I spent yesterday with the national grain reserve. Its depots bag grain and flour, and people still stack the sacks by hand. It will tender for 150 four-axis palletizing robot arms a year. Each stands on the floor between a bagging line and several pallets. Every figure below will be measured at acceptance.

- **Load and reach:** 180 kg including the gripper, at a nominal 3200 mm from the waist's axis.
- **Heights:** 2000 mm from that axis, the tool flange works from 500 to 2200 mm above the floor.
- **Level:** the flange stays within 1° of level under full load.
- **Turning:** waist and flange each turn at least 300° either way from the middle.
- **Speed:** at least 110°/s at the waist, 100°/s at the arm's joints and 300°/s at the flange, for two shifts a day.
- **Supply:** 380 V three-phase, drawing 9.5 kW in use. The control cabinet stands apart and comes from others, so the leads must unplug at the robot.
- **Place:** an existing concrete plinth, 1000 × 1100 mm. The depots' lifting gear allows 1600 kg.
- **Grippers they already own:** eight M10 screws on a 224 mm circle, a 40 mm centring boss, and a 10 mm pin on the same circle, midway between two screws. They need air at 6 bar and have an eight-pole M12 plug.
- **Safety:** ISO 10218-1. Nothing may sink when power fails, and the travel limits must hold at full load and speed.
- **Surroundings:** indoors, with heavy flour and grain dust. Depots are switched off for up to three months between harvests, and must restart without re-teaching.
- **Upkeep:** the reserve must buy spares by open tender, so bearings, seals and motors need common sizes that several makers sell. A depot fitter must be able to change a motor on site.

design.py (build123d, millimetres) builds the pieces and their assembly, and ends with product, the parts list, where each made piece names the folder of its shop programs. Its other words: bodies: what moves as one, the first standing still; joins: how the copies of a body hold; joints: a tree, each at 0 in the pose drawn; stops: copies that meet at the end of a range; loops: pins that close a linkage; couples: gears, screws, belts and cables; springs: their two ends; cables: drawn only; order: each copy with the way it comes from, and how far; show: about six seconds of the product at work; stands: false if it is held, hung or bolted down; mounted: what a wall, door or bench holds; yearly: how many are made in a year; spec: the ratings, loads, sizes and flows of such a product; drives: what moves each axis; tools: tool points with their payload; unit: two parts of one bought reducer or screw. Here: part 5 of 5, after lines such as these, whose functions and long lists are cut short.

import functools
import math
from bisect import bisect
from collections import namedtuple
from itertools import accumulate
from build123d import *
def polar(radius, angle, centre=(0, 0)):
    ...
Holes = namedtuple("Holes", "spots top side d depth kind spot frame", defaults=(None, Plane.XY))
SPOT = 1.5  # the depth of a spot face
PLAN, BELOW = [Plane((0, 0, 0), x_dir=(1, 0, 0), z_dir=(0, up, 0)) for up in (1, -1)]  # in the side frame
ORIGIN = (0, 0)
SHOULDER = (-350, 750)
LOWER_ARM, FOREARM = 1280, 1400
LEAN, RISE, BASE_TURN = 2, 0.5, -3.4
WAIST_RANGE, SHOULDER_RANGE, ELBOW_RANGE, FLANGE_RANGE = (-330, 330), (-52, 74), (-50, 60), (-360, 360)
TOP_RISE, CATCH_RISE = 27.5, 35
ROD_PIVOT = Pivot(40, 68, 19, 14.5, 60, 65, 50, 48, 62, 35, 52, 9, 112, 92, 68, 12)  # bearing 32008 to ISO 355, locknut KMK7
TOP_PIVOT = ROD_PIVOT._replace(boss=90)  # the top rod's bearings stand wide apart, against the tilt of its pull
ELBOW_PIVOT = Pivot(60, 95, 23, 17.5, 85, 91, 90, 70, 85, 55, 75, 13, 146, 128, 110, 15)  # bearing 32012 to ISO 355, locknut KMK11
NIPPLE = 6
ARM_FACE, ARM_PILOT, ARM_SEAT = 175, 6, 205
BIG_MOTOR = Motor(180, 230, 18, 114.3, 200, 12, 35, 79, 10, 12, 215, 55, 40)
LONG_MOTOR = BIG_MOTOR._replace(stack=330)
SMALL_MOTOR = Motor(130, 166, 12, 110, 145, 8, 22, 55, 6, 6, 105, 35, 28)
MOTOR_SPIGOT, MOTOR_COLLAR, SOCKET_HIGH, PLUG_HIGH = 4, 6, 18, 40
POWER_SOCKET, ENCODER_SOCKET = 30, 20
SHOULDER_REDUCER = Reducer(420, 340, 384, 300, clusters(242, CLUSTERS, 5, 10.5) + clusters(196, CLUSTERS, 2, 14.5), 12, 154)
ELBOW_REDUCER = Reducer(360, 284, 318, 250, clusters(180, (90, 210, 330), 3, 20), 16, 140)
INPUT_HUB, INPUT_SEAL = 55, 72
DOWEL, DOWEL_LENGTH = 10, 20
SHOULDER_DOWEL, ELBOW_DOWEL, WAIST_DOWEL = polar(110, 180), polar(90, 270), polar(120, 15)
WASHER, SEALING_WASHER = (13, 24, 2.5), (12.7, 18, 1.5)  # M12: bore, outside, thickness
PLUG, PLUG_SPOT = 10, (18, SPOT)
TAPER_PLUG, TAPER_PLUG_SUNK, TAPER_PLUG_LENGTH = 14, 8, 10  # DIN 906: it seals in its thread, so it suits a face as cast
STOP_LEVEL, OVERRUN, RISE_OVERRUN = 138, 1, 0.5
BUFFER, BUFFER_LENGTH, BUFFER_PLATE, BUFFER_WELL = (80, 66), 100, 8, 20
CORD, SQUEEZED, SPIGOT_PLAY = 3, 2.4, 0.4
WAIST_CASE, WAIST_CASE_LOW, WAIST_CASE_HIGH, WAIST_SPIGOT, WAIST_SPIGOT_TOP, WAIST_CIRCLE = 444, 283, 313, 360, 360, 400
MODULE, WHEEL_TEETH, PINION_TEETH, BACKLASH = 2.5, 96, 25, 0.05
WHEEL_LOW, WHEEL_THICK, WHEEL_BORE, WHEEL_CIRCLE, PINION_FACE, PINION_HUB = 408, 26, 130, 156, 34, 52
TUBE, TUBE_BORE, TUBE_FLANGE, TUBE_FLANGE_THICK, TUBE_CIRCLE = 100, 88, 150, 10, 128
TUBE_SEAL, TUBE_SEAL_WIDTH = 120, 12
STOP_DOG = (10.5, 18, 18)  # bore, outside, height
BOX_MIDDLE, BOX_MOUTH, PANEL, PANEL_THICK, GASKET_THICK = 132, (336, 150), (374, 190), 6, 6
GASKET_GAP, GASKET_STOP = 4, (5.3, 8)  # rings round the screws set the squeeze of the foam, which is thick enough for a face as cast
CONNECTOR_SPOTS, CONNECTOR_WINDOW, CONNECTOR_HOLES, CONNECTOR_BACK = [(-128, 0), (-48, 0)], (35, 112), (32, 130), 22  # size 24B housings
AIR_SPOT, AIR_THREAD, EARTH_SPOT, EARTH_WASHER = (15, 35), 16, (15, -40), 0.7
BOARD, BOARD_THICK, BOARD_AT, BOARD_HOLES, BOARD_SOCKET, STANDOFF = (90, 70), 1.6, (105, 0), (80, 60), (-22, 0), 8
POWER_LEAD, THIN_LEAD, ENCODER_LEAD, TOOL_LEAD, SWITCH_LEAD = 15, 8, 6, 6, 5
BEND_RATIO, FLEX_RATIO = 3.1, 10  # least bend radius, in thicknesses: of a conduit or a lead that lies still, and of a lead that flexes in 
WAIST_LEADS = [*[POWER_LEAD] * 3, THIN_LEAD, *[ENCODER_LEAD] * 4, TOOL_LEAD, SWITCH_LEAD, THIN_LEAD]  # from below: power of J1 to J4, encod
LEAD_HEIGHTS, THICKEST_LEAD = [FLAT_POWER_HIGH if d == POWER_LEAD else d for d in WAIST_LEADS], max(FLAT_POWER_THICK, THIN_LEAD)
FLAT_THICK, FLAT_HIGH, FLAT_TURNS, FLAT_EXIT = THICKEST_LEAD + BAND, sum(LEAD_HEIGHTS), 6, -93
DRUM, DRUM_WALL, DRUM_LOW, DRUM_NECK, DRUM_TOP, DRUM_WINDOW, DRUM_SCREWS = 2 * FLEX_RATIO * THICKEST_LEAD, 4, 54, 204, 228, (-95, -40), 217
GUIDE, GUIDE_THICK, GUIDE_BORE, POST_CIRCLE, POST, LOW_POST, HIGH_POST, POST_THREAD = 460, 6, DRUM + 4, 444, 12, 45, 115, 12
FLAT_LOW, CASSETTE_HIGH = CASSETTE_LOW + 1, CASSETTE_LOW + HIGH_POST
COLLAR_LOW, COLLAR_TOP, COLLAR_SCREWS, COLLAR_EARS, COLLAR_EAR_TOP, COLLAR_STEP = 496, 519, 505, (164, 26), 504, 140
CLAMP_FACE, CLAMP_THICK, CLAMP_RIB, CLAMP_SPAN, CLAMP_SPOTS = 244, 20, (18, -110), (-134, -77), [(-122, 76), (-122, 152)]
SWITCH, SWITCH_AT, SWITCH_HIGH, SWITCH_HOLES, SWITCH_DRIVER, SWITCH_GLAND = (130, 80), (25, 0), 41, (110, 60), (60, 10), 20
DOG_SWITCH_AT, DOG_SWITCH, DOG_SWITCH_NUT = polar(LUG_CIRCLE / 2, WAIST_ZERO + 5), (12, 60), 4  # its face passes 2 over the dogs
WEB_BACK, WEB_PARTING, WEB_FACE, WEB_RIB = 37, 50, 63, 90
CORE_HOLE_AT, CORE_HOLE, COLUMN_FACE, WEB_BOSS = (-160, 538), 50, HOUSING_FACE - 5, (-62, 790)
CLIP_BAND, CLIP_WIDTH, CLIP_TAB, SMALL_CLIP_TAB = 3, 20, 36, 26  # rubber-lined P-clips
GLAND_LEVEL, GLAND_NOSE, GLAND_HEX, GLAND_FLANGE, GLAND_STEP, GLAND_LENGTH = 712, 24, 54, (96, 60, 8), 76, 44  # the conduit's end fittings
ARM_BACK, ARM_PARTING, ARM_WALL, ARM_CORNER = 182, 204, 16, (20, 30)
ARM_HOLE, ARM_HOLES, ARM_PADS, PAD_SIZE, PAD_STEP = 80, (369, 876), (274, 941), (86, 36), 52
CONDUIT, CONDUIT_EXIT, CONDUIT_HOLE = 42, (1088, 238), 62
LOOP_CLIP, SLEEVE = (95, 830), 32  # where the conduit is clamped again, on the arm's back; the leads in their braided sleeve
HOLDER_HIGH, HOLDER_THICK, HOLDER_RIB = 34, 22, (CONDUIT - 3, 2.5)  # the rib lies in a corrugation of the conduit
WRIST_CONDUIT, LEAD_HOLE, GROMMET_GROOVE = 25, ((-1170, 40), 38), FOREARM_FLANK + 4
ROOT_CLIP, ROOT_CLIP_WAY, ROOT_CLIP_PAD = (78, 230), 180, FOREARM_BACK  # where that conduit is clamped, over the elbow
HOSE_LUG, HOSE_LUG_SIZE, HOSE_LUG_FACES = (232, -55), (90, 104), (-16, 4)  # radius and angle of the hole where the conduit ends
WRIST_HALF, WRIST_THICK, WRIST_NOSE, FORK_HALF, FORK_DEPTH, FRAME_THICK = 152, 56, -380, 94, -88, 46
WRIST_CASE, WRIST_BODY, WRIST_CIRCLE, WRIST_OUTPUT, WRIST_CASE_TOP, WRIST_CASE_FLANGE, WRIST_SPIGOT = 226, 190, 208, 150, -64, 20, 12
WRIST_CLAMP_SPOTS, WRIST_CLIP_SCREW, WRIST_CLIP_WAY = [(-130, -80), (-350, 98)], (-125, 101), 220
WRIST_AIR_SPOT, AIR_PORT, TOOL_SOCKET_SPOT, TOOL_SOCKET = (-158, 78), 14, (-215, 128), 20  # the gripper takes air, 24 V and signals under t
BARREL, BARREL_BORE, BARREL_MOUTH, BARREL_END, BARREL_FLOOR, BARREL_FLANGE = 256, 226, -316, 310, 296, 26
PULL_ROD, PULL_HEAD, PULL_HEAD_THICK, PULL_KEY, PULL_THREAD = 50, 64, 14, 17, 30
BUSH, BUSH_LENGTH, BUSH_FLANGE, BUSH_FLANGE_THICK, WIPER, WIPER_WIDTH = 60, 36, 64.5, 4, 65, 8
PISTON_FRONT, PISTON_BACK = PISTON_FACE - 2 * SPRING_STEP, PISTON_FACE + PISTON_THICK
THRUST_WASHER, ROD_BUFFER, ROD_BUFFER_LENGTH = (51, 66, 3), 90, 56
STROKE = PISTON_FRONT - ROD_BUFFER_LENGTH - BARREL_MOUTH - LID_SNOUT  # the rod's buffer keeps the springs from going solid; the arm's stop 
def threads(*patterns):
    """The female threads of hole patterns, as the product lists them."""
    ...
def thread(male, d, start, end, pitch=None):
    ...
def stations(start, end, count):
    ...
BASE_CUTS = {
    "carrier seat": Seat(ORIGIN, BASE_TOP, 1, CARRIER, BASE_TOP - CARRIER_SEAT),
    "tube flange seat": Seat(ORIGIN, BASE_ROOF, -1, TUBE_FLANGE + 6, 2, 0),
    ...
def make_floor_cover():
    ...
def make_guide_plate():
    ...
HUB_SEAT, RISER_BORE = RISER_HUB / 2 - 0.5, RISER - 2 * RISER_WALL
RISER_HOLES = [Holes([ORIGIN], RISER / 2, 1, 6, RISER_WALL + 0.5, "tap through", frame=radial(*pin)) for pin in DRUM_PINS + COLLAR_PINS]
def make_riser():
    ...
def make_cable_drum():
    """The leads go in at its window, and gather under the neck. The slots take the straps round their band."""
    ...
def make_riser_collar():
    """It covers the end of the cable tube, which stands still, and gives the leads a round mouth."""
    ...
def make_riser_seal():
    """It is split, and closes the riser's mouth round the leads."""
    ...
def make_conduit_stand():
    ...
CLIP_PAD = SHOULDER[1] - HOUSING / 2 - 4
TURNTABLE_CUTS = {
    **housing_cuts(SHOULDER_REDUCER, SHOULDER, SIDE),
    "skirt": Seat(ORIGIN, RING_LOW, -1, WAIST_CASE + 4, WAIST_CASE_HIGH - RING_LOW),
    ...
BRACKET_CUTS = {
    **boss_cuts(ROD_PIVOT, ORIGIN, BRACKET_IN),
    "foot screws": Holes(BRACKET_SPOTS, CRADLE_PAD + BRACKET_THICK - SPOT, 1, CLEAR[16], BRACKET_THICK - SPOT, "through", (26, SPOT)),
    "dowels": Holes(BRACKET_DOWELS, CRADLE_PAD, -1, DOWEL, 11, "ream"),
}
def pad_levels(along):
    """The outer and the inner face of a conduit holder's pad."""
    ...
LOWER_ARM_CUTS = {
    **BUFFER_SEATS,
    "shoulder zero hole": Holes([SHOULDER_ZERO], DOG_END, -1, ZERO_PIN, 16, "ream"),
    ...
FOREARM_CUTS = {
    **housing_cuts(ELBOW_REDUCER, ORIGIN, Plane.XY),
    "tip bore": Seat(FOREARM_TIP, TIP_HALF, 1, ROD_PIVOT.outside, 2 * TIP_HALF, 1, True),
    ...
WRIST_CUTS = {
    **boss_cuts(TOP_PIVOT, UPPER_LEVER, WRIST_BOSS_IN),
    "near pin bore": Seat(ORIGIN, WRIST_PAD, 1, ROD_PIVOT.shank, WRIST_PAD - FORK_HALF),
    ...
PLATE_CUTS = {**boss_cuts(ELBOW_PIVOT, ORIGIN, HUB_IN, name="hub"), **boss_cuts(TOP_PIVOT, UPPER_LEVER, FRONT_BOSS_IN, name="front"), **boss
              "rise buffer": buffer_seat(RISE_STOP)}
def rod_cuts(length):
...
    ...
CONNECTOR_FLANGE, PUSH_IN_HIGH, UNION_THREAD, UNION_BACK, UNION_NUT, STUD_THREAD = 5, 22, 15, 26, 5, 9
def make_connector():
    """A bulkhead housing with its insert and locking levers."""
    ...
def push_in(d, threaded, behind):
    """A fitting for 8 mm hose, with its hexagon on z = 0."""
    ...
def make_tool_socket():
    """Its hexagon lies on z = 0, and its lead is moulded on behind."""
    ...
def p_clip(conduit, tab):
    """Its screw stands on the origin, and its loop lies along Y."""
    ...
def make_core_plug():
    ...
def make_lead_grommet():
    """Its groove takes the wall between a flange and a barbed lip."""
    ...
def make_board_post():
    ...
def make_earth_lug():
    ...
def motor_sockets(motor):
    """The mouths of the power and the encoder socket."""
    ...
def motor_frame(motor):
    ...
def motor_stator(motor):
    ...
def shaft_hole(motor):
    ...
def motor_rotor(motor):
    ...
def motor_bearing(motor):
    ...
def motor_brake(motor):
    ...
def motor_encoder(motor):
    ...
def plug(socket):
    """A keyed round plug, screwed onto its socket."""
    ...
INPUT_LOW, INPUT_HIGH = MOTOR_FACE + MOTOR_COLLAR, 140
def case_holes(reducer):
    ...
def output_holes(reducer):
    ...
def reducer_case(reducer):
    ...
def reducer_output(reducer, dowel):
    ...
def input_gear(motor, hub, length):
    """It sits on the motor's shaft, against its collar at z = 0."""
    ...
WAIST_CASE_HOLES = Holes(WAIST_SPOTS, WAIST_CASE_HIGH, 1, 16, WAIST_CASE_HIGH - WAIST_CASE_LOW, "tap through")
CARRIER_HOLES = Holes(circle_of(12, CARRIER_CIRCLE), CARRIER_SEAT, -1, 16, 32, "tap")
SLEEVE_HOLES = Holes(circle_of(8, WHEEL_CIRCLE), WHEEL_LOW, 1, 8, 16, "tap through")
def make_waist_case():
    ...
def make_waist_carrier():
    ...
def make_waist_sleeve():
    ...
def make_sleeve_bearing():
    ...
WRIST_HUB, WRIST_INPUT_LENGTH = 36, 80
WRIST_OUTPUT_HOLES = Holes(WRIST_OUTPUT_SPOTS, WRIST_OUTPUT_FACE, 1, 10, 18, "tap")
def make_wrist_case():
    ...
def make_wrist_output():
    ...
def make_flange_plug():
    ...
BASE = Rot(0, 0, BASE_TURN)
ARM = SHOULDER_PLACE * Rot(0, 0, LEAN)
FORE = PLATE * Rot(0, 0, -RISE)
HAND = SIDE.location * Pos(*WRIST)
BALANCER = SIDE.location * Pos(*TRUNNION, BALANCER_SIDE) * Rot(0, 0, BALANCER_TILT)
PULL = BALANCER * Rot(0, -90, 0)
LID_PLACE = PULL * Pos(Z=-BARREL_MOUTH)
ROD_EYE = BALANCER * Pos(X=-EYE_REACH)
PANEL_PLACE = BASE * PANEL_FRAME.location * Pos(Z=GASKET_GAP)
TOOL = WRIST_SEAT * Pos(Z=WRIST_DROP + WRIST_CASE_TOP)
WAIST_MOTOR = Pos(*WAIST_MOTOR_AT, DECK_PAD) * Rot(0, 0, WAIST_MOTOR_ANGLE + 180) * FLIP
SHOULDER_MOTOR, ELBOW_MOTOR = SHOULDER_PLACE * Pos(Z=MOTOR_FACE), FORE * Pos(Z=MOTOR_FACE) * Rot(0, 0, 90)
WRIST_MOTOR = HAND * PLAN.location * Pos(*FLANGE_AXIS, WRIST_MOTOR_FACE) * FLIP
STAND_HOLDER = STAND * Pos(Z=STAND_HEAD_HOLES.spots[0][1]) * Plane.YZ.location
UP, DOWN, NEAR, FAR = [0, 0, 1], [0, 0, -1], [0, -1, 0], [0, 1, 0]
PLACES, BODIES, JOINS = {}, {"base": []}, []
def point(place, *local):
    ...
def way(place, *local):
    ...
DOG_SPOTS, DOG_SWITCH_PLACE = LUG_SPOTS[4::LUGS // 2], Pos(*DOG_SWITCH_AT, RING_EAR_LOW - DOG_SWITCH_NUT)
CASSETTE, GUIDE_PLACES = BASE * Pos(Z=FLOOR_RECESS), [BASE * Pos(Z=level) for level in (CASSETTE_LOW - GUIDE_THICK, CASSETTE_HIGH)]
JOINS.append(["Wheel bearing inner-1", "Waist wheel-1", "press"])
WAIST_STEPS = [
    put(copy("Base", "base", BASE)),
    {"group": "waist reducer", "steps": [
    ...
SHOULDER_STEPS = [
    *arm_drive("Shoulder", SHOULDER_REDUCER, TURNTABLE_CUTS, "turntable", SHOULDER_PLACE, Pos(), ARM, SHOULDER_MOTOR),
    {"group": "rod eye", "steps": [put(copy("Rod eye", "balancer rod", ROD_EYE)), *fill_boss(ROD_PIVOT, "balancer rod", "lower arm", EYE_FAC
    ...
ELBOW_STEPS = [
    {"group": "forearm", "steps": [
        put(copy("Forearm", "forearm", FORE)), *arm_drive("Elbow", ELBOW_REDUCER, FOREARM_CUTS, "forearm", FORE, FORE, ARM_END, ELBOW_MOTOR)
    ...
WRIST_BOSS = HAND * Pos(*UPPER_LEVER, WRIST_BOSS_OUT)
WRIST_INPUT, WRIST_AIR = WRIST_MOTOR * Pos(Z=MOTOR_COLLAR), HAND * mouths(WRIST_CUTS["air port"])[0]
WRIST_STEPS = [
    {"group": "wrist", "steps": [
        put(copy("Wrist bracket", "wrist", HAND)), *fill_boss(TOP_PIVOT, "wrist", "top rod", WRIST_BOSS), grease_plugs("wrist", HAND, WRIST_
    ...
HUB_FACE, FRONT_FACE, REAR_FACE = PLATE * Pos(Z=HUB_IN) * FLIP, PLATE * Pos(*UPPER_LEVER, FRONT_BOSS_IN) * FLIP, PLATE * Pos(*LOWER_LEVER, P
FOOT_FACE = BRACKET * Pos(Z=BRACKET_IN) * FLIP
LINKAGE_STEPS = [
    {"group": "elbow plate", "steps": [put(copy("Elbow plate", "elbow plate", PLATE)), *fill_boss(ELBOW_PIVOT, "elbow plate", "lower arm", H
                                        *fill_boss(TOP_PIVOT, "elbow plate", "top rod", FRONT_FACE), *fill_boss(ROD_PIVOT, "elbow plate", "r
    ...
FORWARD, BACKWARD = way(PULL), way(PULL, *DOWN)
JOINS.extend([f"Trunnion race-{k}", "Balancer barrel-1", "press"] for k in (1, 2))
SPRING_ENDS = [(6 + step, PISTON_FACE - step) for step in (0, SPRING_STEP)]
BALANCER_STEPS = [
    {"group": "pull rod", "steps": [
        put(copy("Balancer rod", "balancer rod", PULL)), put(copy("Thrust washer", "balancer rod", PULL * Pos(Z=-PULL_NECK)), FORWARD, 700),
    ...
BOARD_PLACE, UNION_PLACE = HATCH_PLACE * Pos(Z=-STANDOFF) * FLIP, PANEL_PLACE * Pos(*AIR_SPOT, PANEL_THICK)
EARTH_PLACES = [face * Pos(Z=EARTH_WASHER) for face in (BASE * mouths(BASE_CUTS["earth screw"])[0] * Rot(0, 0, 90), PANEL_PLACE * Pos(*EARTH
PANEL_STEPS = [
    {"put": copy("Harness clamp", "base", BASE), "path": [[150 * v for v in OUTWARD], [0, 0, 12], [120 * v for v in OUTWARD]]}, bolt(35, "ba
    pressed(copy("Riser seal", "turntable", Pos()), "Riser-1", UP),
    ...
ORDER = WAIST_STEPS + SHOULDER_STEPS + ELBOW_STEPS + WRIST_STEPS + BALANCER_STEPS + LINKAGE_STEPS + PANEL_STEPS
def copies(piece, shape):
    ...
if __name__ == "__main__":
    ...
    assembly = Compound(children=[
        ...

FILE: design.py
        *copies("Trunnion pin", make_trunnion_pin()),  # Trunnion pin
        *copies("Wrist pin", make_wrist_pin()),  # Wrist pin
        *copies("Wrist shim", make_wrist_shim()),  # Wrist shim
        *copies("Elbow shaft", make_elbow_shaft()),  # Elbow shaft
        *copies("Pivot cap", make_pivot_cap()),  # Pivot cap
        *copies("Elbow cap", make_elbow_cap()),  # Elbow cap
        *copies("Seal ring", make_seal_ring()),  # Seal ring
        *copies("Elbow seal ring", make_elbow_seal_ring()),  # Elbow seal ring
        *copies("Pivot spacer", make_pivot_spacer()),  # Pivot spacer
        *copies("Top rod spacer", make_top_rod_spacer()),  # Top rod spacer
        *copies("Elbow spacer", make_elbow_spacer()),  # Elbow spacer
        *copies("Wrist spacer", make_wrist_spacer()),  # Wrist spacer
        *copies("Motor adapter", make_motor_adapter()),  # Motor adapter
        *copies("Cable tube", make_cable_tube()),  # Cable tube
        *copies("Waist wheel", make_waist_wheel()),  # Waist wheel
        *copies("Waist pinion", make_waist_pinion()),  # Waist pinion
        *copies("Pinion washer", make_pinion_washer()),  # Pinion washer
        *copies("Tool flange", make_tool_flange()),  # Tool flange
        *copies("Connector panel", make_connector_panel()),  # Connector panel
        *copies("Battery cover", make_battery_cover()),  # Battery cover
        *copies("Floor cover", make_floor_cover()),  # Floor cover
        *copies("Guide plate", make_guide_plate()),  # Guide plate
        *copies("Cable drum", make_cable_drum()),  # Cable drum
        *copies("Riser", make_riser()),  # Riser
        *copies("Riser collar", make_riser_collar()),  # Riser collar
        *copies("Riser seal", make_riser_seal()),  # Riser seal
        *copies("Conduit stand", make_conduit_stand()),  # Conduit stand
        *copies("Panel gasket", make_panel_gasket()),  # Panel gasket
        *copies("Cover gasket", make_cover_gasket()),  # Cover gasket
        *copies("Battery board", make_battery_board()),  # Battery board
        *copies("Waist motor frame", motor_frame(BIG_MOTOR)),  # Waist motor frame
        *copies("Waist motor stator", motor_stator(BIG_MOTOR)),  # Waist motor stator
        *copies("Waist motor rotor", motor_rotor(BIG_MOTOR)),  # Waist motor rotor
        *copies("Waist motor bearing", motor_bearing(BIG_MOTOR)),  # Waist motor bearing
        *copies("Waist motor brake", motor_brake(BIG_MOTOR)),  # Waist motor brake
        *copies("Waist motor encoder", motor_encoder(BIG_MOTOR)),  # Waist motor encoder
        *copies("Arm motor frame", motor_frame(LONG_MOTOR)),  # Arm motor frame
        *copies("Arm motor stator", motor_stator(LONG_MOTOR)),  # Arm motor stator
        *copies("Arm motor rotor", motor_rotor(LONG_MOTOR)),  # Arm motor rotor
        *copies("Arm motor bearing", motor_bearing(LONG_MOTOR)),  # Arm motor bearing
        *copies("Arm motor brake", motor_brake(LONG_MOTOR)),  # Arm motor brake
        *copies("Arm motor encoder", motor_encoder(LONG_MOTOR)),  # Arm motor encoder
        *copies("Wrist motor frame", motor_frame(SMALL_MOTOR)),  # Wrist motor frame
        *copies("Wrist motor stator", motor_stator(SMALL_MOTOR)),  # Wrist motor stator
        *copies("Wrist motor rotor", motor_rotor(SMALL_MOTOR)),  # Wrist motor rotor
        *copies("Wrist motor bearing", motor_bearing(SMALL_MOTOR)),  # Wrist motor bearing
        *copies("Wrist motor brake", motor_brake(SMALL_MOTOR)),  # Wrist motor brake
        *copies("Wrist motor encoder", motor_encoder(SMALL_MOTOR)),  # Wrist motor encoder
        *copies("Waist reducer case", make_waist_case()),  # Waist reducer case
        *copies("Waist reducer carrier", make_waist_carrier()),  # Waist reducer carrier
        *copies("Waist reducer sleeve", make_waist_sleeve()),  # Waist reducer sleeve
        *copies("Waist reducer bearing", make_sleeve_bearing()),  # Waist reducer bearing
        *copies("Shoulder reducer case", reducer_case(SHOULDER_REDUCER)),  # Shoulder reducer case
        *copies("Shoulder reducer output", reducer_output(SHOULDER_REDUCER, SHOULDER_DOWEL)),  # Shoulder reducer output
        *copies("Shoulder input gear", input_gear(LONG_MOTOR, INPUT_HUB, INPUT_HIGH - INPUT_LOW)),  # Shoulder input gear
        *copies("Elbow reducer case", reducer_case(ELBOW_REDUCER)),  # Elbow reducer case
        *copies("Elbow reducer output", reducer_output(ELBOW_REDUCER, ELBOW_DOWEL)),  # Elbow reducer output
        *copies("Elbow input gear", input_gear(LONG_MOTOR, INPUT_HUB, INPUT_HIGH - INPUT_LOW)),  # Elbow input gear
        *copies("Wrist reducer case", make_wrist_case()),  # Wrist reducer case
        *copies("Wrist reducer output", make_wrist_output()),  # Wrist reducer output
        *copies("Wrist input gear", input_gear(SMALL_MOTOR, WRIST_HUB, WRIST_INPUT_LENGTH)),  # Wrist input gear
        *copies("Pivot cone", bearing_cone(ROD_PIVOT)),  # Pivot cone
        *copies("Pivot cup", bearing_cup(ROD_PIVOT)),  # Pivot cup
        *copies("Elbow cone", bearing_cone(ELBOW_PIVOT)),  # Elbow cone
        *copies("Elbow cup", bearing_cup(ELBOW_PIVOT)),  # Elbow cup
        *copies("Trunnion ball", make_trunnion_ball()),  # Trunnion ball
        *copies("Trunnion race", make_trunnion_race()),  # Trunnion race
        *copies("Wheel bearing inner", wheel_bearing(True)),  # Wheel bearing inner
        *copies("Wheel bearing outer", wheel_bearing(False)),  # Wheel bearing outer
        *copies("Pivot locknut", locknut(ROD_PIVOT)),  # Pivot locknut
        *copies("Elbow locknut", locknut(ELBOW_PIVOT)),  # Elbow locknut
        *copies("Thrust washer", washer(*THRUST_WASHER)),  # Thrust washer
        *copies("Rod buffer", make_rod_buffer()),  # Rod buffer
        *copies("Shoulder buffer", make_buffer()),  # Shoulder buffer
        *copies("Elbow buffer", make_buffer()),  # Elbow buffer
        *copies("Stop dog", washer(*STOP_DOG)),  # Stop dog
        *copies("Set screw", make_set_screw()),  # Set screw
        *copies("Washer M12", washer(*WASHER)),  # Washer M12
        *copies("Sealing washer", washer(*SEALING_WASHER)),  # Sealing washer
        *copies("Pivot seal", lip_seal(ROD_PIVOT.shank, ROD_PIVOT.seal)),  # Pivot seal
        *copies("Elbow seal", lip_seal(ELBOW_PIVOT.shank, ELBOW_PIVOT.seal)),  # Elbow seal
        *copies("Input seal", lip_seal(INPUT_HUB, INPUT_SEAL)),  # Input seal
        *copies("Tube seal", lip_seal(TUBE, TUBE_SEAL, TUBE_SEAL_WIDTH)),  # Tube seal
        *copies("Rod wiper", lip_seal(PULL_ROD, WIPER, WIPER_WIDTH)),  # Rod wiper
        *copies("Flange plug", make_flange_plug()),  # Flange plug
        *copies("Grease plug", make_grease_plug()),  # Grease plug
        *copies("Taper plug", make_taper_plug()),  # Taper plug
        *copies("Grease nipple", make_grease_nipple()),  # Grease nipple
        *copies("Conduit holder", conduit_holder()),  # Conduit holder
        *copies("End gland", conduit_holder(GLAND_NOSE)),  # End gland
        *copies("Flange gland", make_flange_gland()),  # Flange gland
        *copies("Harness clamp", make_harness_clamp()),  # Harness clamp
        *copies("Low post", make_low_post()),  # Low post
        *copies("High post", make_high_post()),  # High post
        *copies("Limit switch", make_limit_switch()),  # Limit switch
        *copies("Switch driver", make_switch_driver()),  # Switch driver
        *copies("Dog switch", make_dog_switch()),  # Dog switch
        *copies("Switch nut", nut(DOG_SWITCH[0], 17, DOG_SWITCH_NUT)),  # Switch nut
        *copies("P-clip", p_clip(CONDUIT, CLIP_TAB)),  # P-clip
        *copies("Small P-clip", p_clip(WRIST_CONDUIT, SMALL_CLIP_TAB)),  # Small P-clip
        *copies("Lead grommet", make_lead_grommet()),  # Lead grommet
        *copies("Core plug", make_core_plug()),  # Core plug
        *copies("Power plug", plug(POWER_SOCKET)),  # Power plug
        *copies("Encoder plug", plug(ENCODER_SOCKET)),  # Encoder plug
        *copies("Power connector", make_connector()),  # Power connector
        *copies("Signal connector", make_connector()),  # Signal connector
        *copies("Tool socket", make_tool_socket()),  # Tool socket
        *copies("Air union", push_in(AIR_THREAD, UNION_THREAD, UNION_BACK)),  # Air union
        *copies("Union nut", nut(AIR_THREAD, AIR_THREAD + 3, UNION_NUT)),  # Union nut
        *copies("Air fitting", push_in(AIR_PORT, STUD_THREAD, STUD_THREAD)),  # Air fitting
        *copies("Stop ring", washer(*GASKET_STOP, GASKET_GAP)),  # Stop ring
        *copies("Earth washer", washer(6.4, 11, EARTH_WASHER)),  # Earth washer
        *copies("Earth lug", make_earth_lug()),  # Earth lug
        *copies("Board post", make_board_post()),  # Board post
        *copies("Dowel", make_dowel()),  # Dowel
        *copies("O-ring 190", o_ring(190)),  # O-ring 190
        *copies("O-ring 364", o_ring(364)),  # O-ring 364
        *copies("O-ring 102", o_ring(102)),  # O-ring 102
        *copies("O-ring 90", o_ring(90)),  # O-ring 90
        *copies("O-ring 344", o_ring(344)),  # O-ring 344
        *copies("O-ring 154", o_ring(154)),  # O-ring 154
        *copies("O-ring 288", o_ring(288)),  # O-ring 288
        *copies("O-ring 140", o_ring(140)),  # O-ring 140
        *copies("O-ring 176", o_ring(176)),  # O-ring 176
        *copies("O-ring 80", o_ring(80)),  # O-ring 80
        *copies("Screw M3x6", screw(3, 6)),  # Screw M3x6

        *copies("Screw M4x10", screw(4, 10)),  # Screw M4x10
        *copies("Screw M5x10", screw(5, 10)),  # Screw M5x10
        *copies("Screw M5x16", screw(5, 16)),  # Screw M5x16
        *copies("Screw M6x8", screw(6, 8)),  # Screw M6x8
        *copies("Screw M6x10", screw(6, 10)),  # Screw M6x10
        *copies("Screw M6x12", screw(6, 12)),  # Screw M6x12
        *copies("Screw M6x16", screw(6, 16)),  # Screw M6x16
        *copies("Screw M6x25", screw(6, 25)),  # Screw M6x25
        *copies("Screw M6x35", screw(6, 35)),  # Screw M6x35
        *copies("Screw M6x45", screw(6, 45)),  # Screw M6x45
        *copies("Screw M8x16", screw(8, 16)),  # Screw M8x16
        *copies("Screw M8x20", screw(8, 20)),  # Screw M8x20
        *copies("Screw M8x25", screw(8, 25)),  # Screw M8x25
        *copies("Screw M8x35", screw(8, 35)),  # Screw M8x35
        *copies("Screw M8x40", screw(8, 40)),  # Screw M8x40
        *copies("Screw M8x45", screw(8, 45)),  # Screw M8x45
        *copies("Screw M10x20", screw(10, 20)),  # Screw M10x20
        *copies("Screw M10x35", screw(10, 35)),  # Screw M10x35
        *copies("Screw M10x45", screw(10, 45)),  # Screw M10x45
        *copies("Screw M12x30", screw(12, 30)),  # Screw M12x30
        *copies("Screw M12x35", screw(12, 35)),  # Screw M12x35
        *copies("Screw M12x45", screw(12, 45)),  # Screw M12x45
        *copies("Screw M12x70", screw(12, 70)),  # Screw M12x70
        *copies("Screw M12x85", screw(12, 85)),  # Screw M12x85
        *copies("Screw M16x55", screw(16, 55)),  # Screw M16x55
        *copies("Screw M16x70", screw(16, 70)),  # Screw M16x70
        *copies("Screw M16x100", screw(16, 100)),  # Screw M16x100
    ])


# ======== Product

WHITE, GREY, BLACK, DARK = "#eeeef0 paint", "#66717d paint", "#17171a paint", "blackened steel"


def made(folder, material, finish, *patterns, male=()):
    listed = threads(*patterns) + list(male)
    return {"folder": folder, "material": material, "finish": finish, **({"threads": listed} if listed else {})}


def bought(name, finish, grams, *patterns, material="steel", more=()):
    listed = threads(*patterns) + list(more)
    return {"bought": name, "finish": finish, "material": material, "grams": grams, **({"threads": listed} if listed else {})}


def seal(name, grams):
    return bought(f"radial shaft seal {name} NBR", "black rubber", grams, material="rubber NBR")


def socket_thread(motor, k):
    socket = motor_sockets(motor)[k]
    return [thread(True, (POWER_SOCKET, ENCODER_SOCKET)[k], point(socket), point(socket, 0, 0, -12), 1.5)]


def motor_parts(size, motor, name, grams):
    frame, stator, rotor, ball_bearing, brake, encoder = grams
    return {f"{size} frame": bought(name, BLACK, frame, material="aluminium", more=socket_thread(motor, 0)), f"{size} stator": bought(name, "copper", stator),
            f"{size} rotor": bought(name, "steel", rotor, shaft_hole(motor)), f"{size} bearing": bought(name, "steel", ball_bearing),
            f"{size} brake": bought(name, BLACK, brake), f"{size} encoder": bought(name, BLACK, encoder, material="aluminium", more=socket_thread(motor, 1))}


def locknut_part(name, pivot, grams):
    return bought(f"bearing locknut with a locking insert, {name}", "steel", grams, more=[thread(False, pivot.thread, (0, 0, 0), (0, 0, pivot.nut_high))])


def plug_part(name, socket, grams):
    return bought(name, "nickel", grams, material="aluminium", more=[thread(False, socket, (0, 0, -10), (0, 0, 0), 1.5)])


IRON, ALUMINIUM, ALLOY, CARBON, GEAR_STEEL = "ductile iron", "aluminium A356", "alloy steel 42CrMo4", "steel C45", "case-hardening steel 16MnCr5"
SHEET_STEEL, SHIM_STEEL, ACETAL, NYLON = "mild steel S235", "stainless steel 304", "acetal (POM)", "PA12"
WAIST_UNIT = f"hollow cycloidal reducer, case {WAIST_CASE}, 35.6:1, 3136 N m rated, with main bearing, seal, and a centre gear on a ball bearing"
SHOULDER_UNIT = f"cycloidal reducer, case {SHOULDER_REDUCER.case}, 151:1, 7000 N m rated, with main bearing and seal"
ELBOW_UNIT = f"cycloidal reducer, case {ELBOW_REDUCER.case}, 151:1, 4900 N m rated, with main bearing and seal"
WRIST_UNIT = f"cycloidal reducer, case {WRIST_CASE}, 52:1, 784 N m rated, with main bearing and seal"
MOTOR_EXTRAS = "oil seal, thermal protector and absolute encoder"
PIVOT_BEARING, ELBOW_BEARING = "tapered roller bearing 32008 (40 x 68 x 19)", "tapered roller bearing 32012 (60 x 95 x 23)"
BALL_BEARING = "deep groove ball bearing 61824 (120 x 150 x 16)"
TRUNNION_BEARING = "spherical plain bearing GE40-UK-2RS (40 x 62 x 28), sealed, PTFE lined, 277 kN"
BLOCK_BUFFER = f"polyurethane block buffer {BUFFER[0]} x {BUFFER[1]} x {BUFFER_LENGTH} on a steel plate, for a screw M12"
CAM_SWITCH = "geared cam limit switch 1:3, two positively opening contacts and one signal contact, with a driver on a flexible coupling"
CARRIER_RATIO, ARM_RATIO, WRIST_RATIO, EFFICIENCY = 35.6, 151, 52, 0.85
SPUR_RATIO = WHEEL_TEETH / PINION_TEETH
WAIST_TORQUE, ARM_TORQUE, WRIST_TORQUE = (28.6, 71.6), (48, 96), (9.6, 24)  # N m, rated and peak; all motors run to 3000 rpm


def drive(joint, by, torque, ratio, speed, limit):
    """What motor and gearing give, up to the reducer's rated and starting torque."""
    rated, peak = (min(round(t * ratio * EFFICIENCY, -1), most) for t, most in zip(torque, limit))
    return {"joint": joint, "by": by, "rated": rated, "peak": peak, "speed": speed, "brake": True}


def hinge(name, on, moves, place, axis, span=None, **more):
    return {"name": name, "type": "hinge", "on": on, "moves": moves, "at": point(place), "axis": axis, **({"range": list(span)} if span else {}), **more}


def at(body, place, *spots):
    return [(body, (place * Pos(*spot)).position) for spot in spots]


def cable(d, stops, finish):
    return {"d": d, "finish": finish, "through": [[body, [round(v, 2) for v in spot], [round(v, 4) for v in heading]] for body, spot, heading in stops]}


def lead(d, *legs, finish="black rubber"):
    """A cable through corners on bodies; each corner is rounded to the least bend radius."""
    corners, radius, stops = [corner for leg in legs for corner in leg], BEND_RATIO * d, []
    headings = [(b - a).normalized() for (_, a), (_, b) in zip(corners, corners[1:])]
    for (body, here), arriving, leaving in zip(corners, [headings[0], *headings], [*headings, headings[-1]]):
        half = math.radians(arriving.get_angle(leaving)) / 2
        stops += [(body, here, (arriving + leaving).normalized())] if half < 0.05 else [
            (body, here - arriving * radius * math.tan(half), arriving),
            (body, here + (leaving - arriving).normalized() * radius * (1 / math.cos(half) - 1), (arriving + leaving).normalized()),
            (body, here + leaving * radius * math.tan(half), leaving)]
    return cable(d, stops, finish)


def flat_harness():
    """From its clamp it bends back onto the outer turn, no tighter than on the drum, and winds inward. Past its straps it lies still, and climbs to the axis inside the drum."""
    outer, inner, bend, level = (POST_CIRCLE - POST - FLAT_THICK) / 2, (DRUM + FLAT_THICK) / 2, BEND_RATIO * POWER_LEAD, FLAT_LOW + FLAT_HIGH / 2
    first = math.degrees(math.asin((FLAT_EXIT - inner) / (outer + inner)))
    centre, closing = polar(outer + inner, first), math.degrees((outer - inner) / 360 / FLAT_TURNS)
    plan = [((CLAMP_FACE + CLAMP_THICK, FLAT_EXIT), 180), *[(polar(inner, angle, centre), angle + 90) for angle in (90, 135 + first / 2)]]
    for k, radius in enumerate(stations(outer, inner, 8 * FLAT_TURNS + 1)):
        plan.append((polar(radius, first - 45 * k), first - 45 * k - 90 - math.degrees(closing / radius) * (0 < k < 8 * FLAT_TURNS)))
    plan += [(polar(bend, first - turn, polar(inner - bend, first)), first - turn - 90) for turn in (45, 90)]
    stops = [("base", point(BASE, *spot, level), way(BASE, *polar(1, heading), 0)) for spot, heading in plan]
    climb = ("base", point(BASE, *polar(27, first - 124), level + 33), way(BASE, *polar(1, first - 245), 1.3))
    return cable(FLAT_THICK, [*stops, climb, ("turntable", (1.5, 4, DRUM_TOP + 21), UP)], "#3a3a3e plastic")


def into_plug(body, place, motor, k, straight):
    return at(body, place * motor_sockets(motor)[k], (0, 0, PLUG_HIGH - 10 + straight), (0, 0, PLUG_HIGH - 10))


def from_socket(k, x, y, straight=60):
    """Out of the back of the power or the signal connector."""
    return at("base", PANEL_PLACE * Pos(*CONNECTOR_SPOTS[k], PANEL_THICK - CONNECTOR_BACK), (x, y, 0), (x, y, -straight))


def service_loop(k, end, front, back, reach, finish="black rubber"):
    """A lead from its place in the harness's clamp to the panel, by a loop that lets the panel stand 200 off."""
    d, level, (_, y, z) = WAIST_LEADS[k], FLAT_LOW + sum(LEAD_HEIGHTS[:k]) + LEAD_HEIGHTS[k] / 2, (BASE.inverse() * Pos(end[0][1])).position
    return lead(d, at("base", BASE, (CLAMP_FACE + CLAMP_THICK, FLAT_EXIT, level), (back, FLAT_EXIT, level), (back, reach, level), (front, reach, level), (front, y, z)), end[:1], finish=finish)


def out_of_conduit(x, y, straight):
    return at("forearm", FORE * Pos(*CONDUIT_END), (x, y, 0), (x, y, straight))


def out_of_wrist_conduit(y, z, straight):
    return at("wrist", WRIST_CLIP, (15, y, z), (15 + straight, y, z))


def out_of_riser(x, y, level):
    return at("turntable", Pos(), (x, y, COLLAR_LOW), (x, y, level))


CLIP_LOOP, SMALL_CLIP_LOOP, GREY_LEAD = CONDUIT / 2 + CLIP_BAND, WRIST_CONDUIT / 2 + CLIP_BAND, "#8a8c90 plastic"
CONDUIT_START, CONDUIT_END = (0, HOLDER_HIGH - WEB_BACK, GLAND_LEVEL - HOLDER_THICK / 2), (*polar(*HOSE_LUG), HOSE_LUG_FACES[0])
STAND_TOP, LOW_CLIP, ARM_CLIP = point(STAND_HOLDER, 0, 0, HOLDER_HIGH), (SHOULDER[0] - CLIP_TAB / 2, CLIP_PAD - CLIP_LOOP), (LOOP_CLIP[1], ARM_BACK - CLIP_LOOP)
LOW_HOLDER, HIGH_HOLDER = [pad_levels(along)[1] - HOLDER_HIGH for along in ARM_PADS]
WRIST_CLIP = HAND * PLAN.location * Pos(*WRIST_CLIP_SCREW, SMALL_CLIP_LOOP) * Rot(0, 0, WRIST_CLIP_WAY) * Pos(Y=-SMALL_CLIP_TAB)  # X along the conduit
ROOT_CLIP_LEVEL, ELBOW_LOOP = ROOT_CLIP_PAD - SMALL_CLIP_LOOP, -270

# Rails, all from the cabinet, which holds the fuses, the four drives with their overload guards, the 24 V supply and the two-channel stop circuit:
#   380 V three-phase, 15 kW: drives -> power connector -> J1 motor (15 A, 38 A peak, 4 mm2), J2 and J3 motors (25 A, 50 A peak, 4 mm2), J4 motor (5 A, 13 A peak, 0.75 mm2)
#   24 V, 4 A: brake outputs of the drives -> power connector -> a pair in each power lead -> spring-applied brake, 1 A each
#   24 V, 2 A: tool supply, with three outputs and three inputs of the controller -> signal connector -> tool lead, 8 x 0.34 mm2 -> socket under the wrist
#   24 V, 0.1 A: both channels of the stop circuit, and one input of the controller -> signal connector -> leads of 6 and 4 x 0.34 mm2 -> cam switch and dog switch
#   5 V, 0.8 A: encoder ports of the drives -> signal connector -> encoder leads, 4 x 0.34 and 4 x 0.14 mm2, with RS-485 and the winding's thermal protector
#   3.6 V, 0.4 mA: lithium cell, fuse and diode on the battery board -> signal connector -> turn counters of the four encoders
#   earth, 6 mm2: power connector -> a lug in the base and one on the panel; a core of each power lead -> motor frame
#   air, 6 bar: union on the panel -> hose -> port in the wrist
# The stop button and the waist's switches open the drives' safe-torque-off inputs and the brake rail.
# Ten leads and the hose go through the cassette as one flat harness, and up the riser as a round one. Those of J2 and of the dog switch leave at its
# mouth, and those of J1 from the sleeve above it; the others go on in the conduit, and from the elbow in a smaller one, and are not drawn inside these
# The conduit has 905 free at the elbow, and the small one 580 at the wrist: at the ends of the ranges they bend to 3.1 and 3.5 diameters.
CABLES = [
    *[service_loop(k, from_socket(0, 0, height), 410, 312, 45) for k, height in enumerate((-36, -18, 0, 16))],
    *[service_loop(k, from_socket(1, 0, height), 422, 294, 65) for k, height in enumerate((-21, -12, -3, 6, 15, 23), 4)],
    service_loop(10, at("base", UNION_PLACE, (0, 0, -UNION_BACK)), 428, 290, 120, "blue plastic"),
    lead(TOOL_LEAD, at("base", CASSETTE, (SWITCH_END, 0, SWITCH_HIGH / 2), (160, 0, SWITCH_HIGH / 2), (240, 50, 38), (320, 130, 54), (422, 130, 60)), from_socket(1, 0, -31, 40)[::-1]),
    flat_harness(),
    lead(CONDUIT, at("turntable", Pos(), (0, 0, DRUM_TOP + 21), (0, 0, COLLAR_LOW)), finish="#3a3a3e plastic"),
    lead(SLEEVE, out_of_riser(8, -3, 560), at("turntable", Pos(), (*CONDUIT_START[:2], 640), CONDUIT_START), finish="black plastic"),
    lead(POWER_LEAD, out_of_riser(8, 3, 640), at("turntable", Pos(), (215, 18, 674)), into_plug("turntable", WAIST_MOTOR, BIG_MOTOR, 0, 60)),
    lead(ENCODER_LEAD, out_of_riser(12, -9, 645), at("turntable", Pos(), (90, -9, 690), (150, 40, 785)), into_plug("turntable", WAIST_MOTOR, BIG_MOTOR, 1, 35)),
    lead(POWER_LEAD, out_of_riser(-16, 6, 560), at("turntable", Pos(), (-104, 50, 555), (-150, 125, 555)), into_plug("turntable", SHOULDER_MOTOR, LONG_MOTOR, 0, 66), finish=GREY_LEAD),
    lead(ENCODER_LEAD, out_of_riser(-13, -9, 575), at("turntable", Pos(), (-105, 40, 573), (-150, 125, 575), (-235, 190, 600), (-260, 370, 600)), into_plug("turntable", SHOULDER_MOTOR, LONG_MOTOR, 1, 50), finish=GREY_LEAD),
    lead(SWITCH_LEAD, out_of_riser(-10, 19, 538), at("turntable", Pos(), (-98, 62, 532), (-92, 150, 494), (-72, 285, 494), (-68, 285, 420)), at("turntable", DOG_SWITCH_PLACE, (0, 0, 100), (0, 0, DOG_SWITCH[1])), finish=GREY_LEAD),
    lead(CONDUIT, at("turntable", Pos(), CONDUIT_START, (*CONDUIT_START[:2], 852), (165, 174, 850), (42, 336, 832), (*STAND_TOP[:2], 816), (*STAND_TOP[:2], LOW_CLIP[1]),
                     (LOW_CLIP[0], 100, LOW_CLIP[1]), (LOW_CLIP[0], -110, LOW_CLIP[1]), (-460, -358, 470)),
         at("lower arm", ARM, (-32, 10, 345), (0, 200, LOW_HOLDER), (0, ARM_PADS[0] + 20, LOW_HOLDER), (0, ARM_PADS[1] - 20, HIGH_HOLDER), (0, CONDUIT_EXIT[0], HIGH_HOLDER), (295, *CONDUIT_EXIT),
            (295, *ARM_CLIP), (-46, *ARM_CLIP), (-46, ARM_CLIP[0], ELBOW_LOOP)),
         at("forearm", FORE, (*CONDUIT_END[:2], ELBOW_LOOP), CONDUIT_END), finish="black plastic"),
    lead(POWER_LEAD, out_of_conduit(6, 12, 68), at("forearm", FORE, (225, -135, 52), (225, -135, -150)), into_plug("forearm", ELBOW_MOTOR, LONG_MOTOR, 0, 75)),
    lead(ENCODER_LEAD, out_of_conduit(-9, 13, 50), at("forearm", FORE, (190, -125, 34), (205, -115, -150)), into_plug("forearm", ELBOW_MOTOR, LONG_MOTOR, 1, 70)),
    lead(WRIST_CONDUIT, out_of_conduit(0, -8, 98), at("forearm", FORE, (304, -205, 82), (268, -110, ROOT_CLIP_LEVEL), (150, ROOT_CLIP[1], ROOT_CLIP_LEVEL), (-90, ROOT_CLIP[1], ROOT_CLIP_LEVEL), (-240, 25, -165), (-305, -15, -15),
                                                     (-560, -24, 0), (-1020, 40, 34), (*LEAD_HOLE[0], 34), (*LEAD_HOLE[0], -150), (-1185, 75, -240), (-1285, 72, -290)),
         at("wrist", WRIST_CLIP, (-155, 0, 0), (15, 0, 0)), finish="black plastic"),
    lead(THIN_LEAD, out_of_wrist_conduit(-7, 0, 27), at("wrist", HAND, (-226, 49, -150)), into_plug("wrist", WRIST_MOTOR, SMALL_MOTOR, 0, 30)),
    lead(ENCODER_LEAD, out_of_wrist_conduit(0, 7, 33), at("wrist", HAND, (-185, 131, -132)), into_plug("wrist", WRIST_MOTOR, SMALL_MOTOR, 1, 30)),
    lead(TOOL_LEAD, out_of_wrist_conduit(0, -7, 34), at("wrist", HAND * PLAN.location * Pos(*TOOL_SOCKET_SPOT), (0, 0, 28), (0, 0, SPOT + 24 - WRIST_THICK))),
    lead(THIN_LEAD, out_of_wrist_conduit(7, 0, 66), at("wrist", HAND, (-217, 77, -89)), at("wrist", WRIST_AIR, (0, 0, 89), (0, 0, PUSH_IN_HIGH)), finish="blue plastic"),
    lead(5, from_socket(0, -10, 50, 18), at("base", BASE, (444, -12, 186), (404, -12, 194)), at("base", EARTH_PLACES[0], (115, 0, 3), (20, 0, 3)), finish="#9bb021 plastic"),
    lead(5, from_socket(0, 10, -50, 22), at("base", EARTH_PLACES[1], (60, 0, 38), (60, 0, 3), (20, 0, 3)), finish="#9bb021 plastic"),
    lead(4, from_socket(1, 10, 9, 20), at("base", BOARD_PLACE, (-60, -9, 36), (35, -25, 36), (35, 20, 62), (*BOARD_SOCKET, 62), (*BOARD_SOCKET, 9)), finish="red plastic"),  # long enough to take the cover off
]


product = {
    "name": "Four-axis palletizing robot, 180 kg, 3200 mm",
    "yearly": 150,
    "pieces": {
        "Base": made("base", IRON, GREY, *BASE_CUTS.values()),
        "Turntable": made("turntable", IRON, WHITE, *TURNTABLE_CUTS.values()),
        "Lower arm": made("lower_arm", IRON, WHITE, *LOWER_ARM_CUTS.values()),
        "Forearm": made("forearm", ALUMINIUM, WHITE, *FOREARM_CUTS.values()),
        "Wrist bracket": made("wrist_bracket", ALUMINIUM, WHITE, *WRIST_CUTS.values()),
        "Elbow plate": made("elbow_plate", IRON, WHITE, *PLATE_CUTS.values()),
        "Top rod": made("top_rod", IRON, WHITE, *rod_cuts(FOREARM).values()),
        "Rear rod": made("rear_rod", IRON, WHITE, *rod_cuts(LOWER_ARM).values()),
        "Rod bracket": made("rod_bracket", IRON, WHITE, *BRACKET_CUTS.values()),
        "Balancer barrel": made("balancer_barrel", IRON, WHITE, *BARREL_CUTS.values()),
        "Balancer lid": made("balancer_lid", IRON, WHITE, LID_NIPPLE),
        "Rod eye": made("rod_eye", IRON, WHITE, *EYE_CUTS.values()),
        "Balancer rod": made("balancer_rod", ALLOY, "chrome", male=[thread(True, PULL_THREAD, (0, 0, PULL_ROD_PROFILE[-2][1]), (0, 0, PULL_ROD_PROFILE[-3][1]))]),
        "Piston": made("piston", CARBON, DARK),
        "Rod bush": made("rod_bush", "phosphor bronze", "bronze"),
        "Outer spring": made("outer_spring", "spring steel", DARK),
        "Inner spring": made("inner_spring", "spring steel", DARK),
        "Pivot pin": made("pivot_pin", ALLOY, DARK, male=[journal_thread(ROD_PIVOT, -PIN_SHANK)]),
        "Top rod pin": made("top_rod_pin", ALLOY, DARK, male=[journal_thread(TOP_PIVOT, -PIN_SHANK)]),
        "Trunnion pin": made("trunnion_pin", ALLOY, DARK),
        "Wrist pin": made("wrist_pin", ALLOY, WHITE),
        "Wrist shim": made("wrist_shim", SHIM_STEEL, "steel"),
        "Elbow shaft": made("elbow_shaft", ALLOY, WHITE, male=[journal_thread(ELBOW_PIVOT, ELBOW_SHOULDER)]),
        "Pivot cap": made("pivot_cap", CARBON, WHITE, nipple_hole(ROD_PIVOT)),
        "Elbow cap": made("elbow_cap", CARBON, WHITE, nipple_hole(ELBOW_PIVOT)),
        "Seal ring": made("seal_ring", CARBON, WHITE),
        "Elbow seal ring": made("elbow_seal_ring", CARBON, WHITE),
        "Pivot spacer": made("pivot_spacer", CARBON, DARK),
        "Top rod spacer": made("top_rod_spacer", CARBON, DARK),
        "Elbow spacer": made("elbow_spacer", CARBON, DARK),
        "Wrist spacer": made("wrist_spacer", CARBON, DARK),
        "Motor adapter": made("motor_adapter", CARBON, DARK, *ADAPTER_HOLES),
        "Cable tube": made("cable_tube", CARBON, DARK),
        "Waist wheel": made("waist_wheel", GEAR_STEEL, "steel"),
        "Waist pinion": made("waist_pinion", GEAR_STEEL, "steel"),
        "Pinion washer": made("pinion_washer", CARBON, DARK),
        "Tool flange": made("tool_flange", CARBON, "#d9dadc paint", *TOOL_HOLES.values()),
        "Connector panel": made("connector_panel", SHEET_STEEL, GREY, *PANEL_HOLES.values()),
        "Battery cover": made("battery_cover", SHEET_STEEL, GREY, HATCH_POSTS),
        "Floor cover": made("floor_cover", SHEET_STEEL, GREY),
        "Guide plate": made("guide_plate", ACETAL, "white plastic"),
        "Cable drum": made("cable_drum", NYLON, "grey plastic"),
        "Riser": made("riser", SHEET_STEEL, "zinc steel", *RISER_HOLES),
        "Riser collar": made("riser_collar", NYLON, "#b9bcc0 plastic"),
        "Conduit stand": made("conduit_stand", SHEET_STEEL, WHITE),
        "Panel gasket": made("panel_gasket", "foam", "black rubber"),
        "Cover gasket": made("cover_gasket", "foam", "black rubber"),
        "Battery board": made("battery_board", "FR4", "green plastic"),
        **motor_parts("Waist motor", BIG_MOTOR, f"AC servo motor 180 frame, 380 V 4.5 kW 28.6 N m 15 A, wound for 3000 rpm, with 24 V brake of 72 N m, {MOTOR_EXTRAS}", (5500, 12500, 6000, 350, 3500, 500)),
        **motor_parts("Arm motor", LONG_MOTOR, f"AC servo motor 180 frame, 380 V 7.5 kW 48 N m 25 A, wound for 3000 rpm, with 24 V brake of 72 N m, {MOTOR_EXTRAS}", (7800, 20200, 9600, 350, 3500, 500)),
        **motor_parts("Wrist motor", SMALL_MOTOR, f"AC servo motor 130 frame, 380 V 1.5 kW 9.6 N m 5 A, wound for 3000 rpm, with 24 V brake of 16 N m, {MOTOR_EXTRAS}", (1700, 2100, 1500, 120, 1400, 250)),
        "Waist reducer case": bought(WAIST_UNIT, BLACK, 35000, WAIST_CASE_HOLES),
        "Waist reducer carrier": bought(WAIST_UNIT, DARK, 38500, CARRIER_HOLES),
        "Waist reducer sleeve": bought(WAIST_UNIT, "steel", 6000, SLEEVE_HOLES),
        "Waist reducer bearing": bought(WAIST_UNIT, "steel", 650),
        "Shoulder reducer case": bought(SHOULDER_UNIT, BLACK, 50000, case_holes(SHOULDER_REDUCER)),
        "Shoulder reducer output": bought(SHOULDER_UNIT, "steel", 51000, *output_holes(SHOULDER_REDUCER)),
        "Shoulder input gear": bought(SHOULDER_UNIT, "steel", 1200),
        "Elbow reducer case": bought(ELBOW_UNIT, BLACK, 34000, case_holes(ELBOW_REDUCER)),
        "Elbow reducer output": bought(ELBOW_UNIT, "steel", 31000, *output_holes(ELBOW_REDUCER)),
        "Elbow input gear": bought(ELBOW_UNIT, "steel", 1200),
        "Wrist reducer case": bought(WRIST_UNIT, "#2b2623 paint", 7000),
        "Wrist reducer output": bought(WRIST_UNIT, "steel", 7000, WRIST_OUTPUT_HOLES),
        "Wrist input gear": bought(WRIST_UNIT, "steel", 350),
        "Pivot cone": bought(PIVOT_BEARING, "steel", 185),
        "Pivot cup": bought(PIVOT_BEARING, "steel", 90),
        "Elbow cone": bought(ELBOW_BEARING, "steel", 400),
        "Elbow cup": bought(ELBOW_BEARING, "steel", 190),
        "Trunnion ball": bought(TRUNNION_BEARING, "steel", 160),
        "Trunnion race": bought(TRUNNION_BEARING, "steel", 160),
        "Wheel bearing inner": bought(BALL_BEARING, "steel", 380),
        "Wheel bearing outer": bought(BALL_BEARING, "steel", 270),
        "Pivot locknut": locknut_part("KMK7, M35 x 1.5", ROD_PIVOT, 60),
        "Elbow locknut": locknut_part("KMK11, M55 x 2", ELBOW_PIVOT, 180),
        "Thrust washer": bought("thrust washer 51 x 66 x 3, bronze with graphite", "bronze", 36, material="phosphor bronze"),
        "Rod buffer": bought(f"polyurethane tube buffer {ROD_BUFFER} x {PULL_ROD - 1.5} x {ROD_BUFFER_LENGTH}, 90 Shore A", "#d8a520 plastic", 320, material="TPU"),
        "Shoulder buffer": bought(f"{BLOCK_BUFFER}, 60 Shore D, 6 kJ at half its length", "#f0eee8 plastic", 860, material="TPU"),
        "Elbow buffer": bought(f"{BLOCK_BUFFER}, 95 Shore A, 2.8 kJ at half its length", "#f0eee8 plastic", 850, material="TPU"),
        "Stop dog": bought("hardened distance sleeve 10.5 x 18 x 18", DARK, 24),
        "Set screw": bought(f"set screw M8 x {SET_SCREW_LENGTH} with a brass pad", DARK, 9, more=[thread(True, 8, (0, 0, 0), (0, 0, 2 - SET_SCREW_LENGTH))]),
        "Washer M12": {"bought": "ISO7089 M12", "finish": DARK},
        "Sealing washer": bought("bonded sealing washer 12.7 x 18 x 1.5, steel and NBR", "zinc steel", 1.2),

        "Pivot seal": seal("48 x 62 x 7", 14),
        "Elbow seal": seal("70 x 85 x 7", 22),
        "Input seal": seal("55 x 72 x 7", 20),
        "Tube seal": seal("100 x 120 x 12", 65),
        "Rod wiper": bought("rod wiper 50 x 65 x 8 NBR", "black rubber", 15, material="rubber NBR"),
        "Flange plug": bought("sealing cap 20 x 6 NBR", "black rubber", 3, material="rubber NBR"),
        "Grease plug": bought("screw plug M10 with seal", DARK, 9, more=[thread(True, PLUG, (0, 0, 0), (0, 0, 2 - PLUG))]),
        "Taper plug": bought("screw plug DIN 906 M14 x 1.5, with sealant", DARK, 9, more=[thread(True, TAPER_PLUG, (0, 0, -TAPER_PLUG_SUNK), (0, 0, -TAPER_PLUG_SUNK - TAPER_PLUG_LENGTH))]),
        "Grease nipple": bought("grease nipple DIN 71412 A M6", "zinc steel", 3, more=[thread(True, NIPPLE, (0, 0, 0), (0, 0, -5.5))]),
        "Conduit holder": bought("two-part conduit holder NW 36 with a rib and M8 inserts", "black plastic", 65, HOLDER_HOLES, material="PA6"),
        "End gland": bought("conduit end fitting NW 36 in its holder, with a rib, a strain relief insert and M8 inserts", "black plastic", 110, HOLDER_HOLES, material="PA6"),
        "Flange gland": bought("flanged conduit end fitting NW 36, with a rib and a strain relief insert", "black plastic", 75, material="PA6"),
        "Harness clamp": bought(f"hinged flat-cable clamp with a toggle latch, rubber lined, for {FLAT_THICK} x {FLAT_HIGH}", "black plastic", 110, material="PA6"),
        "Low post": bought(f"hexagon standoff M5 x {LOW_POST}, male and female", "zinc steel", 30, LOW_POST_HOLE, more=[thread(True, 5, (0, 0, LOW_POST), (0, 0, LOW_POST + POST_THREAD))]),
        "High post": bought(f"round standoff {POST} x {HIGH_POST}, M5 at both ends", "steel", 98, *HIGH_POST_HOLES),
        "Limit switch": bought(CAM_SWITCH, "#d8a520 plastic", 420, SWITCH_FEET, material="PA6"),
        "Switch driver": bought(CAM_SWITCH, "steel", 50),
        "Dog switch": bought("inductive safety switch M12 x 1, flush, 4 mm, two outputs, with moulded lead", "nickel", 40, material="brass", more=[thread(True, DOG_SWITCH[0], (0, 0, 0), (0, 0, DOG_SWITCH[1] - 10), 1)]),
        "Switch nut": bought("thin nut M12 x 1", "nickel", 4, material="brass", more=[thread(False, DOG_SWITCH[0], (0, 0, 0), (0, 0, DOG_SWITCH_NUT), 1)]),
        "P-clip": bought(f"rubber-lined P-clip DIN 3016, {CONDUIT} x {CLIP_WIDTH}, for M8", "zinc steel", 45),
        "Small P-clip": bought(f"rubber-lined P-clip DIN 3016, {WRIST_CONDUIT} x {CLIP_WIDTH}, for M8", "zinc steel", 30),
        "Lead grommet": bought(f"split grommet NBR for a hole of {LEAD_HOLE[1]} and a conduit of {WRIST_CONDUIT}", "black rubber", 30, material="rubber NBR"),
        "Core plug": bought(f"closing plug NBR for a hole of {CORE_HOLE}", "black rubber", 42, material="rubber NBR"),
        "Riser seal": bought(f"split grommet NBR for a hole of {RISER_BORE} and leads of {SLEEVE}, {POWER_LEAD}, {ENCODER_LEAD} and {SWITCH_LEAD}", "black rubber", 28, material="rubber NBR"),
        "Power plug": plug_part("keyed round plug, motor and brake, 6 poles 50 A", POWER_SOCKET, 110),
        "Encoder plug": plug_part("keyed round plug, encoder, 10 poles", ENCODER_SOCKET, 45),
        "Power connector": bought("heavy-duty connector 24B, bulkhead, modular, 6 poles 70 A and 3 poles 40 A 690 V, 12 poles 16 A and earth", "#55595e paint", 420, material="aluminium"),
        "Signal connector": bought("heavy-duty connector 24B, bulkhead, 64 poles 10 A", "#55595e paint", 380, material="aluminium"),
        "Tool socket": bought("panel socket M12, 8 poles 2 A, thread M20 x 1.5, with moulded lead", "nickel", 35, material="brass", more=[thread(True, TOOL_SOCKET, (0, 0, 0), (0, 0, -9))]),
        "Air union": bought("bulkhead push-in union M16 x 1 for 8 mm hose", "nickel", 45, material="brass", more=[thread(True, AIR_THREAD, (0, 0, 0), (0, 0, -UNION_THREAD), 1)]),
        "Union nut": bought("thin nut M16 x 1", "nickel", 5, material="brass", more=[thread(False, AIR_THREAD, (0, 0, 0), (0, 0, UNION_NUT), 1)]),
        "Air fitting": bought("push-in stud fitting M14 x 1.5 with seal, for 8 mm hose", "nickel", 28, material="brass", more=[thread(True, AIR_PORT, (0, 0, 0), (0, 0, -STUD_THREAD))]),
        "Stop ring": bought("distance ring 5.3 x 8 x 4", "zinc steel", 0.9),
        "Earth washer": bought("toothed lock washer DIN 6798 A M6", "zinc steel", 0.4),
        "Earth lug": bought("ring terminal M6, 6 mm2", "tin", 1.5, material="copper"),
        "Board post": bought("hexagon standoff M3 x 8, male and female", "brass", 2, Holes([ORIGIN], STANDOFF, 1, 3, 5, "tap"), material="brass", more=[thread(True, 3, (0, 0, 0), (0, 0, -4))]),
        "Dowel": {"bought": f"ISO2338 {DOWEL}x{DOWEL_LENGTH}"},
        **{name: {"bought": f"ORING {name.split()[1]}x{CORD}", "material": "rubber NBR"} for name in PLACES if name.startswith("O-ring")},
        **{name: {"bought": f"ISO4762 {name.split()[1]}", "finish": DARK} for name in PLACES if name.startswith("Screw")},
    },
    "bodies": BODIES,
    "joins": JOINS,
    "joints": [
        hinge("J1", "base", "turntable", Pos(Z=WAIST_CASE_HIGH), UP, WAIST_RANGE),
        # The controller also keeps the forearm between TOP_RISE above level and 105 degrees below, where the top rod is clear.
        hinge("J2", "turntable", "lower arm", ARM * Pos(Z=ARM_FACE), NEAR, [limit - LEAN for limit in SHOULDER_RANGE], after={"J3": -30}),
        hinge("J3", "lower arm", "forearm", FORE * Pos(Z=ARM_FACE), FAR, [limit - LEAN - RISE for limit in ELBOW_RANGE], after={"J2": 35}),
        hinge("wrist pivot", "forearm", "wrist", HAND, NEAR),
        hinge("J4", "wrist", "flange", TOOL, UP, FLANGE_RANGE),
        # The wrist pivot and the next four have no range of their own: they swing only as far as the loops take them
        hinge("plate pivot", "lower arm", "elbow plate", HUB_FACE, NEAR),
        hinge("rear rod pivot", "turntable", "rear rod", FOOT_FACE, NEAR),
        hinge("top rod pivot", "elbow plate", "top rod", FRONT_FACE, NEAR),
        hinge("trunnion", "turntable", "balancer", BALANCER, NEAR),
        {"name": "stroke", "type": "slide", "on": "balancer", "moves": "balancer rod", "at": point(LID_PLACE), "axis": FORWARD, "range": [PISTON_BACK - BARREL_FLOOR, STROKE]},
        hinge("waist input", "turntable", "waist input", Pos(Z=WHEEL_LOW), UP),
        hinge("waist rotor", "turntable", "waist rotor", WAIST_MOTOR, UP),
        hinge("shoulder rotor", "turntable", "shoulder rotor", SHOULDER_MOTOR, NEAR),
        hinge("elbow rotor", "forearm", "elbow rotor", ELBOW_MOTOR, NEAR),
        hinge("wrist rotor", "wrist", "wrist rotor", WRIST_MOTOR, UP),
    ],
    "stops": [
        {"joint": "stroke", "at": STROKE, "between": ["Rod buffer-1", "Balancer lid-1"]},
        {"joint": "J2", "at": SHOULDER_RANGE[0] - OVERRUN - LEAN, "between": ["Shoulder buffer-1", "Turntable-1"]},
        {"joint": "J2", "at": SHOULDER_RANGE[1] + OVERRUN - LEAN, "between": ["Shoulder buffer-2", "Turntable-1"]},
        {"joint": "J3", "at": ELBOW_RANGE[0] - OVERRUN - LEAN - RISE, "between": ["Elbow buffer-1", "Forearm-1"]},
        {"joint": "J3", "at": ELBOW_RANGE[1] + OVERRUN - LEAN - RISE, "between": ["Elbow buffer-2", "Forearm-1"]},
        {"joint": "top rod pivot", "at": RISE - TOP_RISE - RISE_OVERRUN, "between": ["Elbow buffer-3", "Forearm-1"]},
    ],
    "loops": [
        {"between": ["rear rod", "elbow plate"], "at": point(REAR_FACE), "axis": NEAR},
        {"between": ["top rod", "wrist"], "at": point(WRIST_BOSS), "axis": NEAR},
        {"between": ["balancer rod", "lower arm"], "at": point(ROD_EYE), "axis": NEAR},
    ],
    "couples": [
        {"follows": "waist input", "drive": "J1", "ratio": -CARRIER_RATIO, "between": ["Waist reducer sleeve-1", "Waist reducer carrier-1"], "unit": True},
        {"follows": "waist rotor", "drive": "waist input", "ratio": -SPUR_RATIO, "between": ["Waist pinion-1", "Waist wheel-1"]},
        {"follows": "shoulder rotor", "drive": "J2", "ratio": ARM_RATIO, "between": ["Shoulder input gear-1", "Shoulder reducer output-1"], "unit": True},
        {"follows": "elbow rotor", "drive": "J3", "ratio": ARM_RATIO, "between": ["Elbow input gear-1", "Elbow reducer output-1"], "unit": True},
        {"follows": "wrist rotor", "drive": "J4", "ratio": WRIST_RATIO, "between": ["Wrist input gear-1", "Wrist reducer output-1"], "unit": True},
    ],
    "drives": [
        drive("J1", ["Waist motor stator-1", "Waist motor rotor-1"], WAIST_TORQUE, CARRIER_RATIO * SPUR_RATIO, 132, (3136, 7840)),
        # Weight and payload ask up to 10.5 kN m of J2. The balancer gives up to 6, which leaves the drive 5.3 at most, of its rated 6.2.
        drive("J2", ["Arm motor stator-1", "Arm motor rotor-1"], ARM_TORQUE, ARM_RATIO, 119, (7000, 17500)),
        drive("J3", ["Arm motor stator-2", "Arm motor rotor-2"], ARM_TORQUE, ARM_RATIO, 119, (4900, 12250)),
        drive("J4", ["Wrist motor stator-1", "Wrist motor rotor-1"], WRIST_TORQUE, WRIST_RATIO, 346, (784, 1960)),
    ],
    "tools": [{"on": "Tool flange-1", "at": point(TOOL), "payload_kg": 180}],
    "springs": [{"copy": f"{name}-1", "from": ["balancer", point(LID_PLACE, 0, 0, -start)], "to": ["balancer rod", point(PULL, 0, 0, -end)]}
                for name, (start, end) in zip(("Outer spring", "Inner spring"), SPRING_ENDS)],
    "cables": CABLES,
    "order": ORDER,
    "show": [
        {"move": {"J1": 35, "J2": 30, "J3": -12, "J4": -35}, "seconds": 1.1},
        {"move": {"J1": -30, "J2": -2, "J3": 25, "J4": 90}, "seconds": 1.3},
        {"move": {"J1": -85, "J2": 72, "J3": 57, "J4": 175}, "seconds": 1.5},
        {"move": {"J1": -45, "J2": -20, "J3": -28, "J4": 90}, "seconds": 1.6},
        {"move": {"J1": 0, "J2": 0, "J3": 0, "J4": 0}, "seconds": 1},
    ],
    "stands": False,
    "mounted": ["Base-1"],  # on eight M20 anchors, inside a fence with an interlocked gate
    "spec": {"grams": 1370000, "volts": 380, "watts": 9500, "loads": [{"on": "Tool flange-1", "newtons": 1766, "way": DOWN, "at": point(TOOL)}]},
}
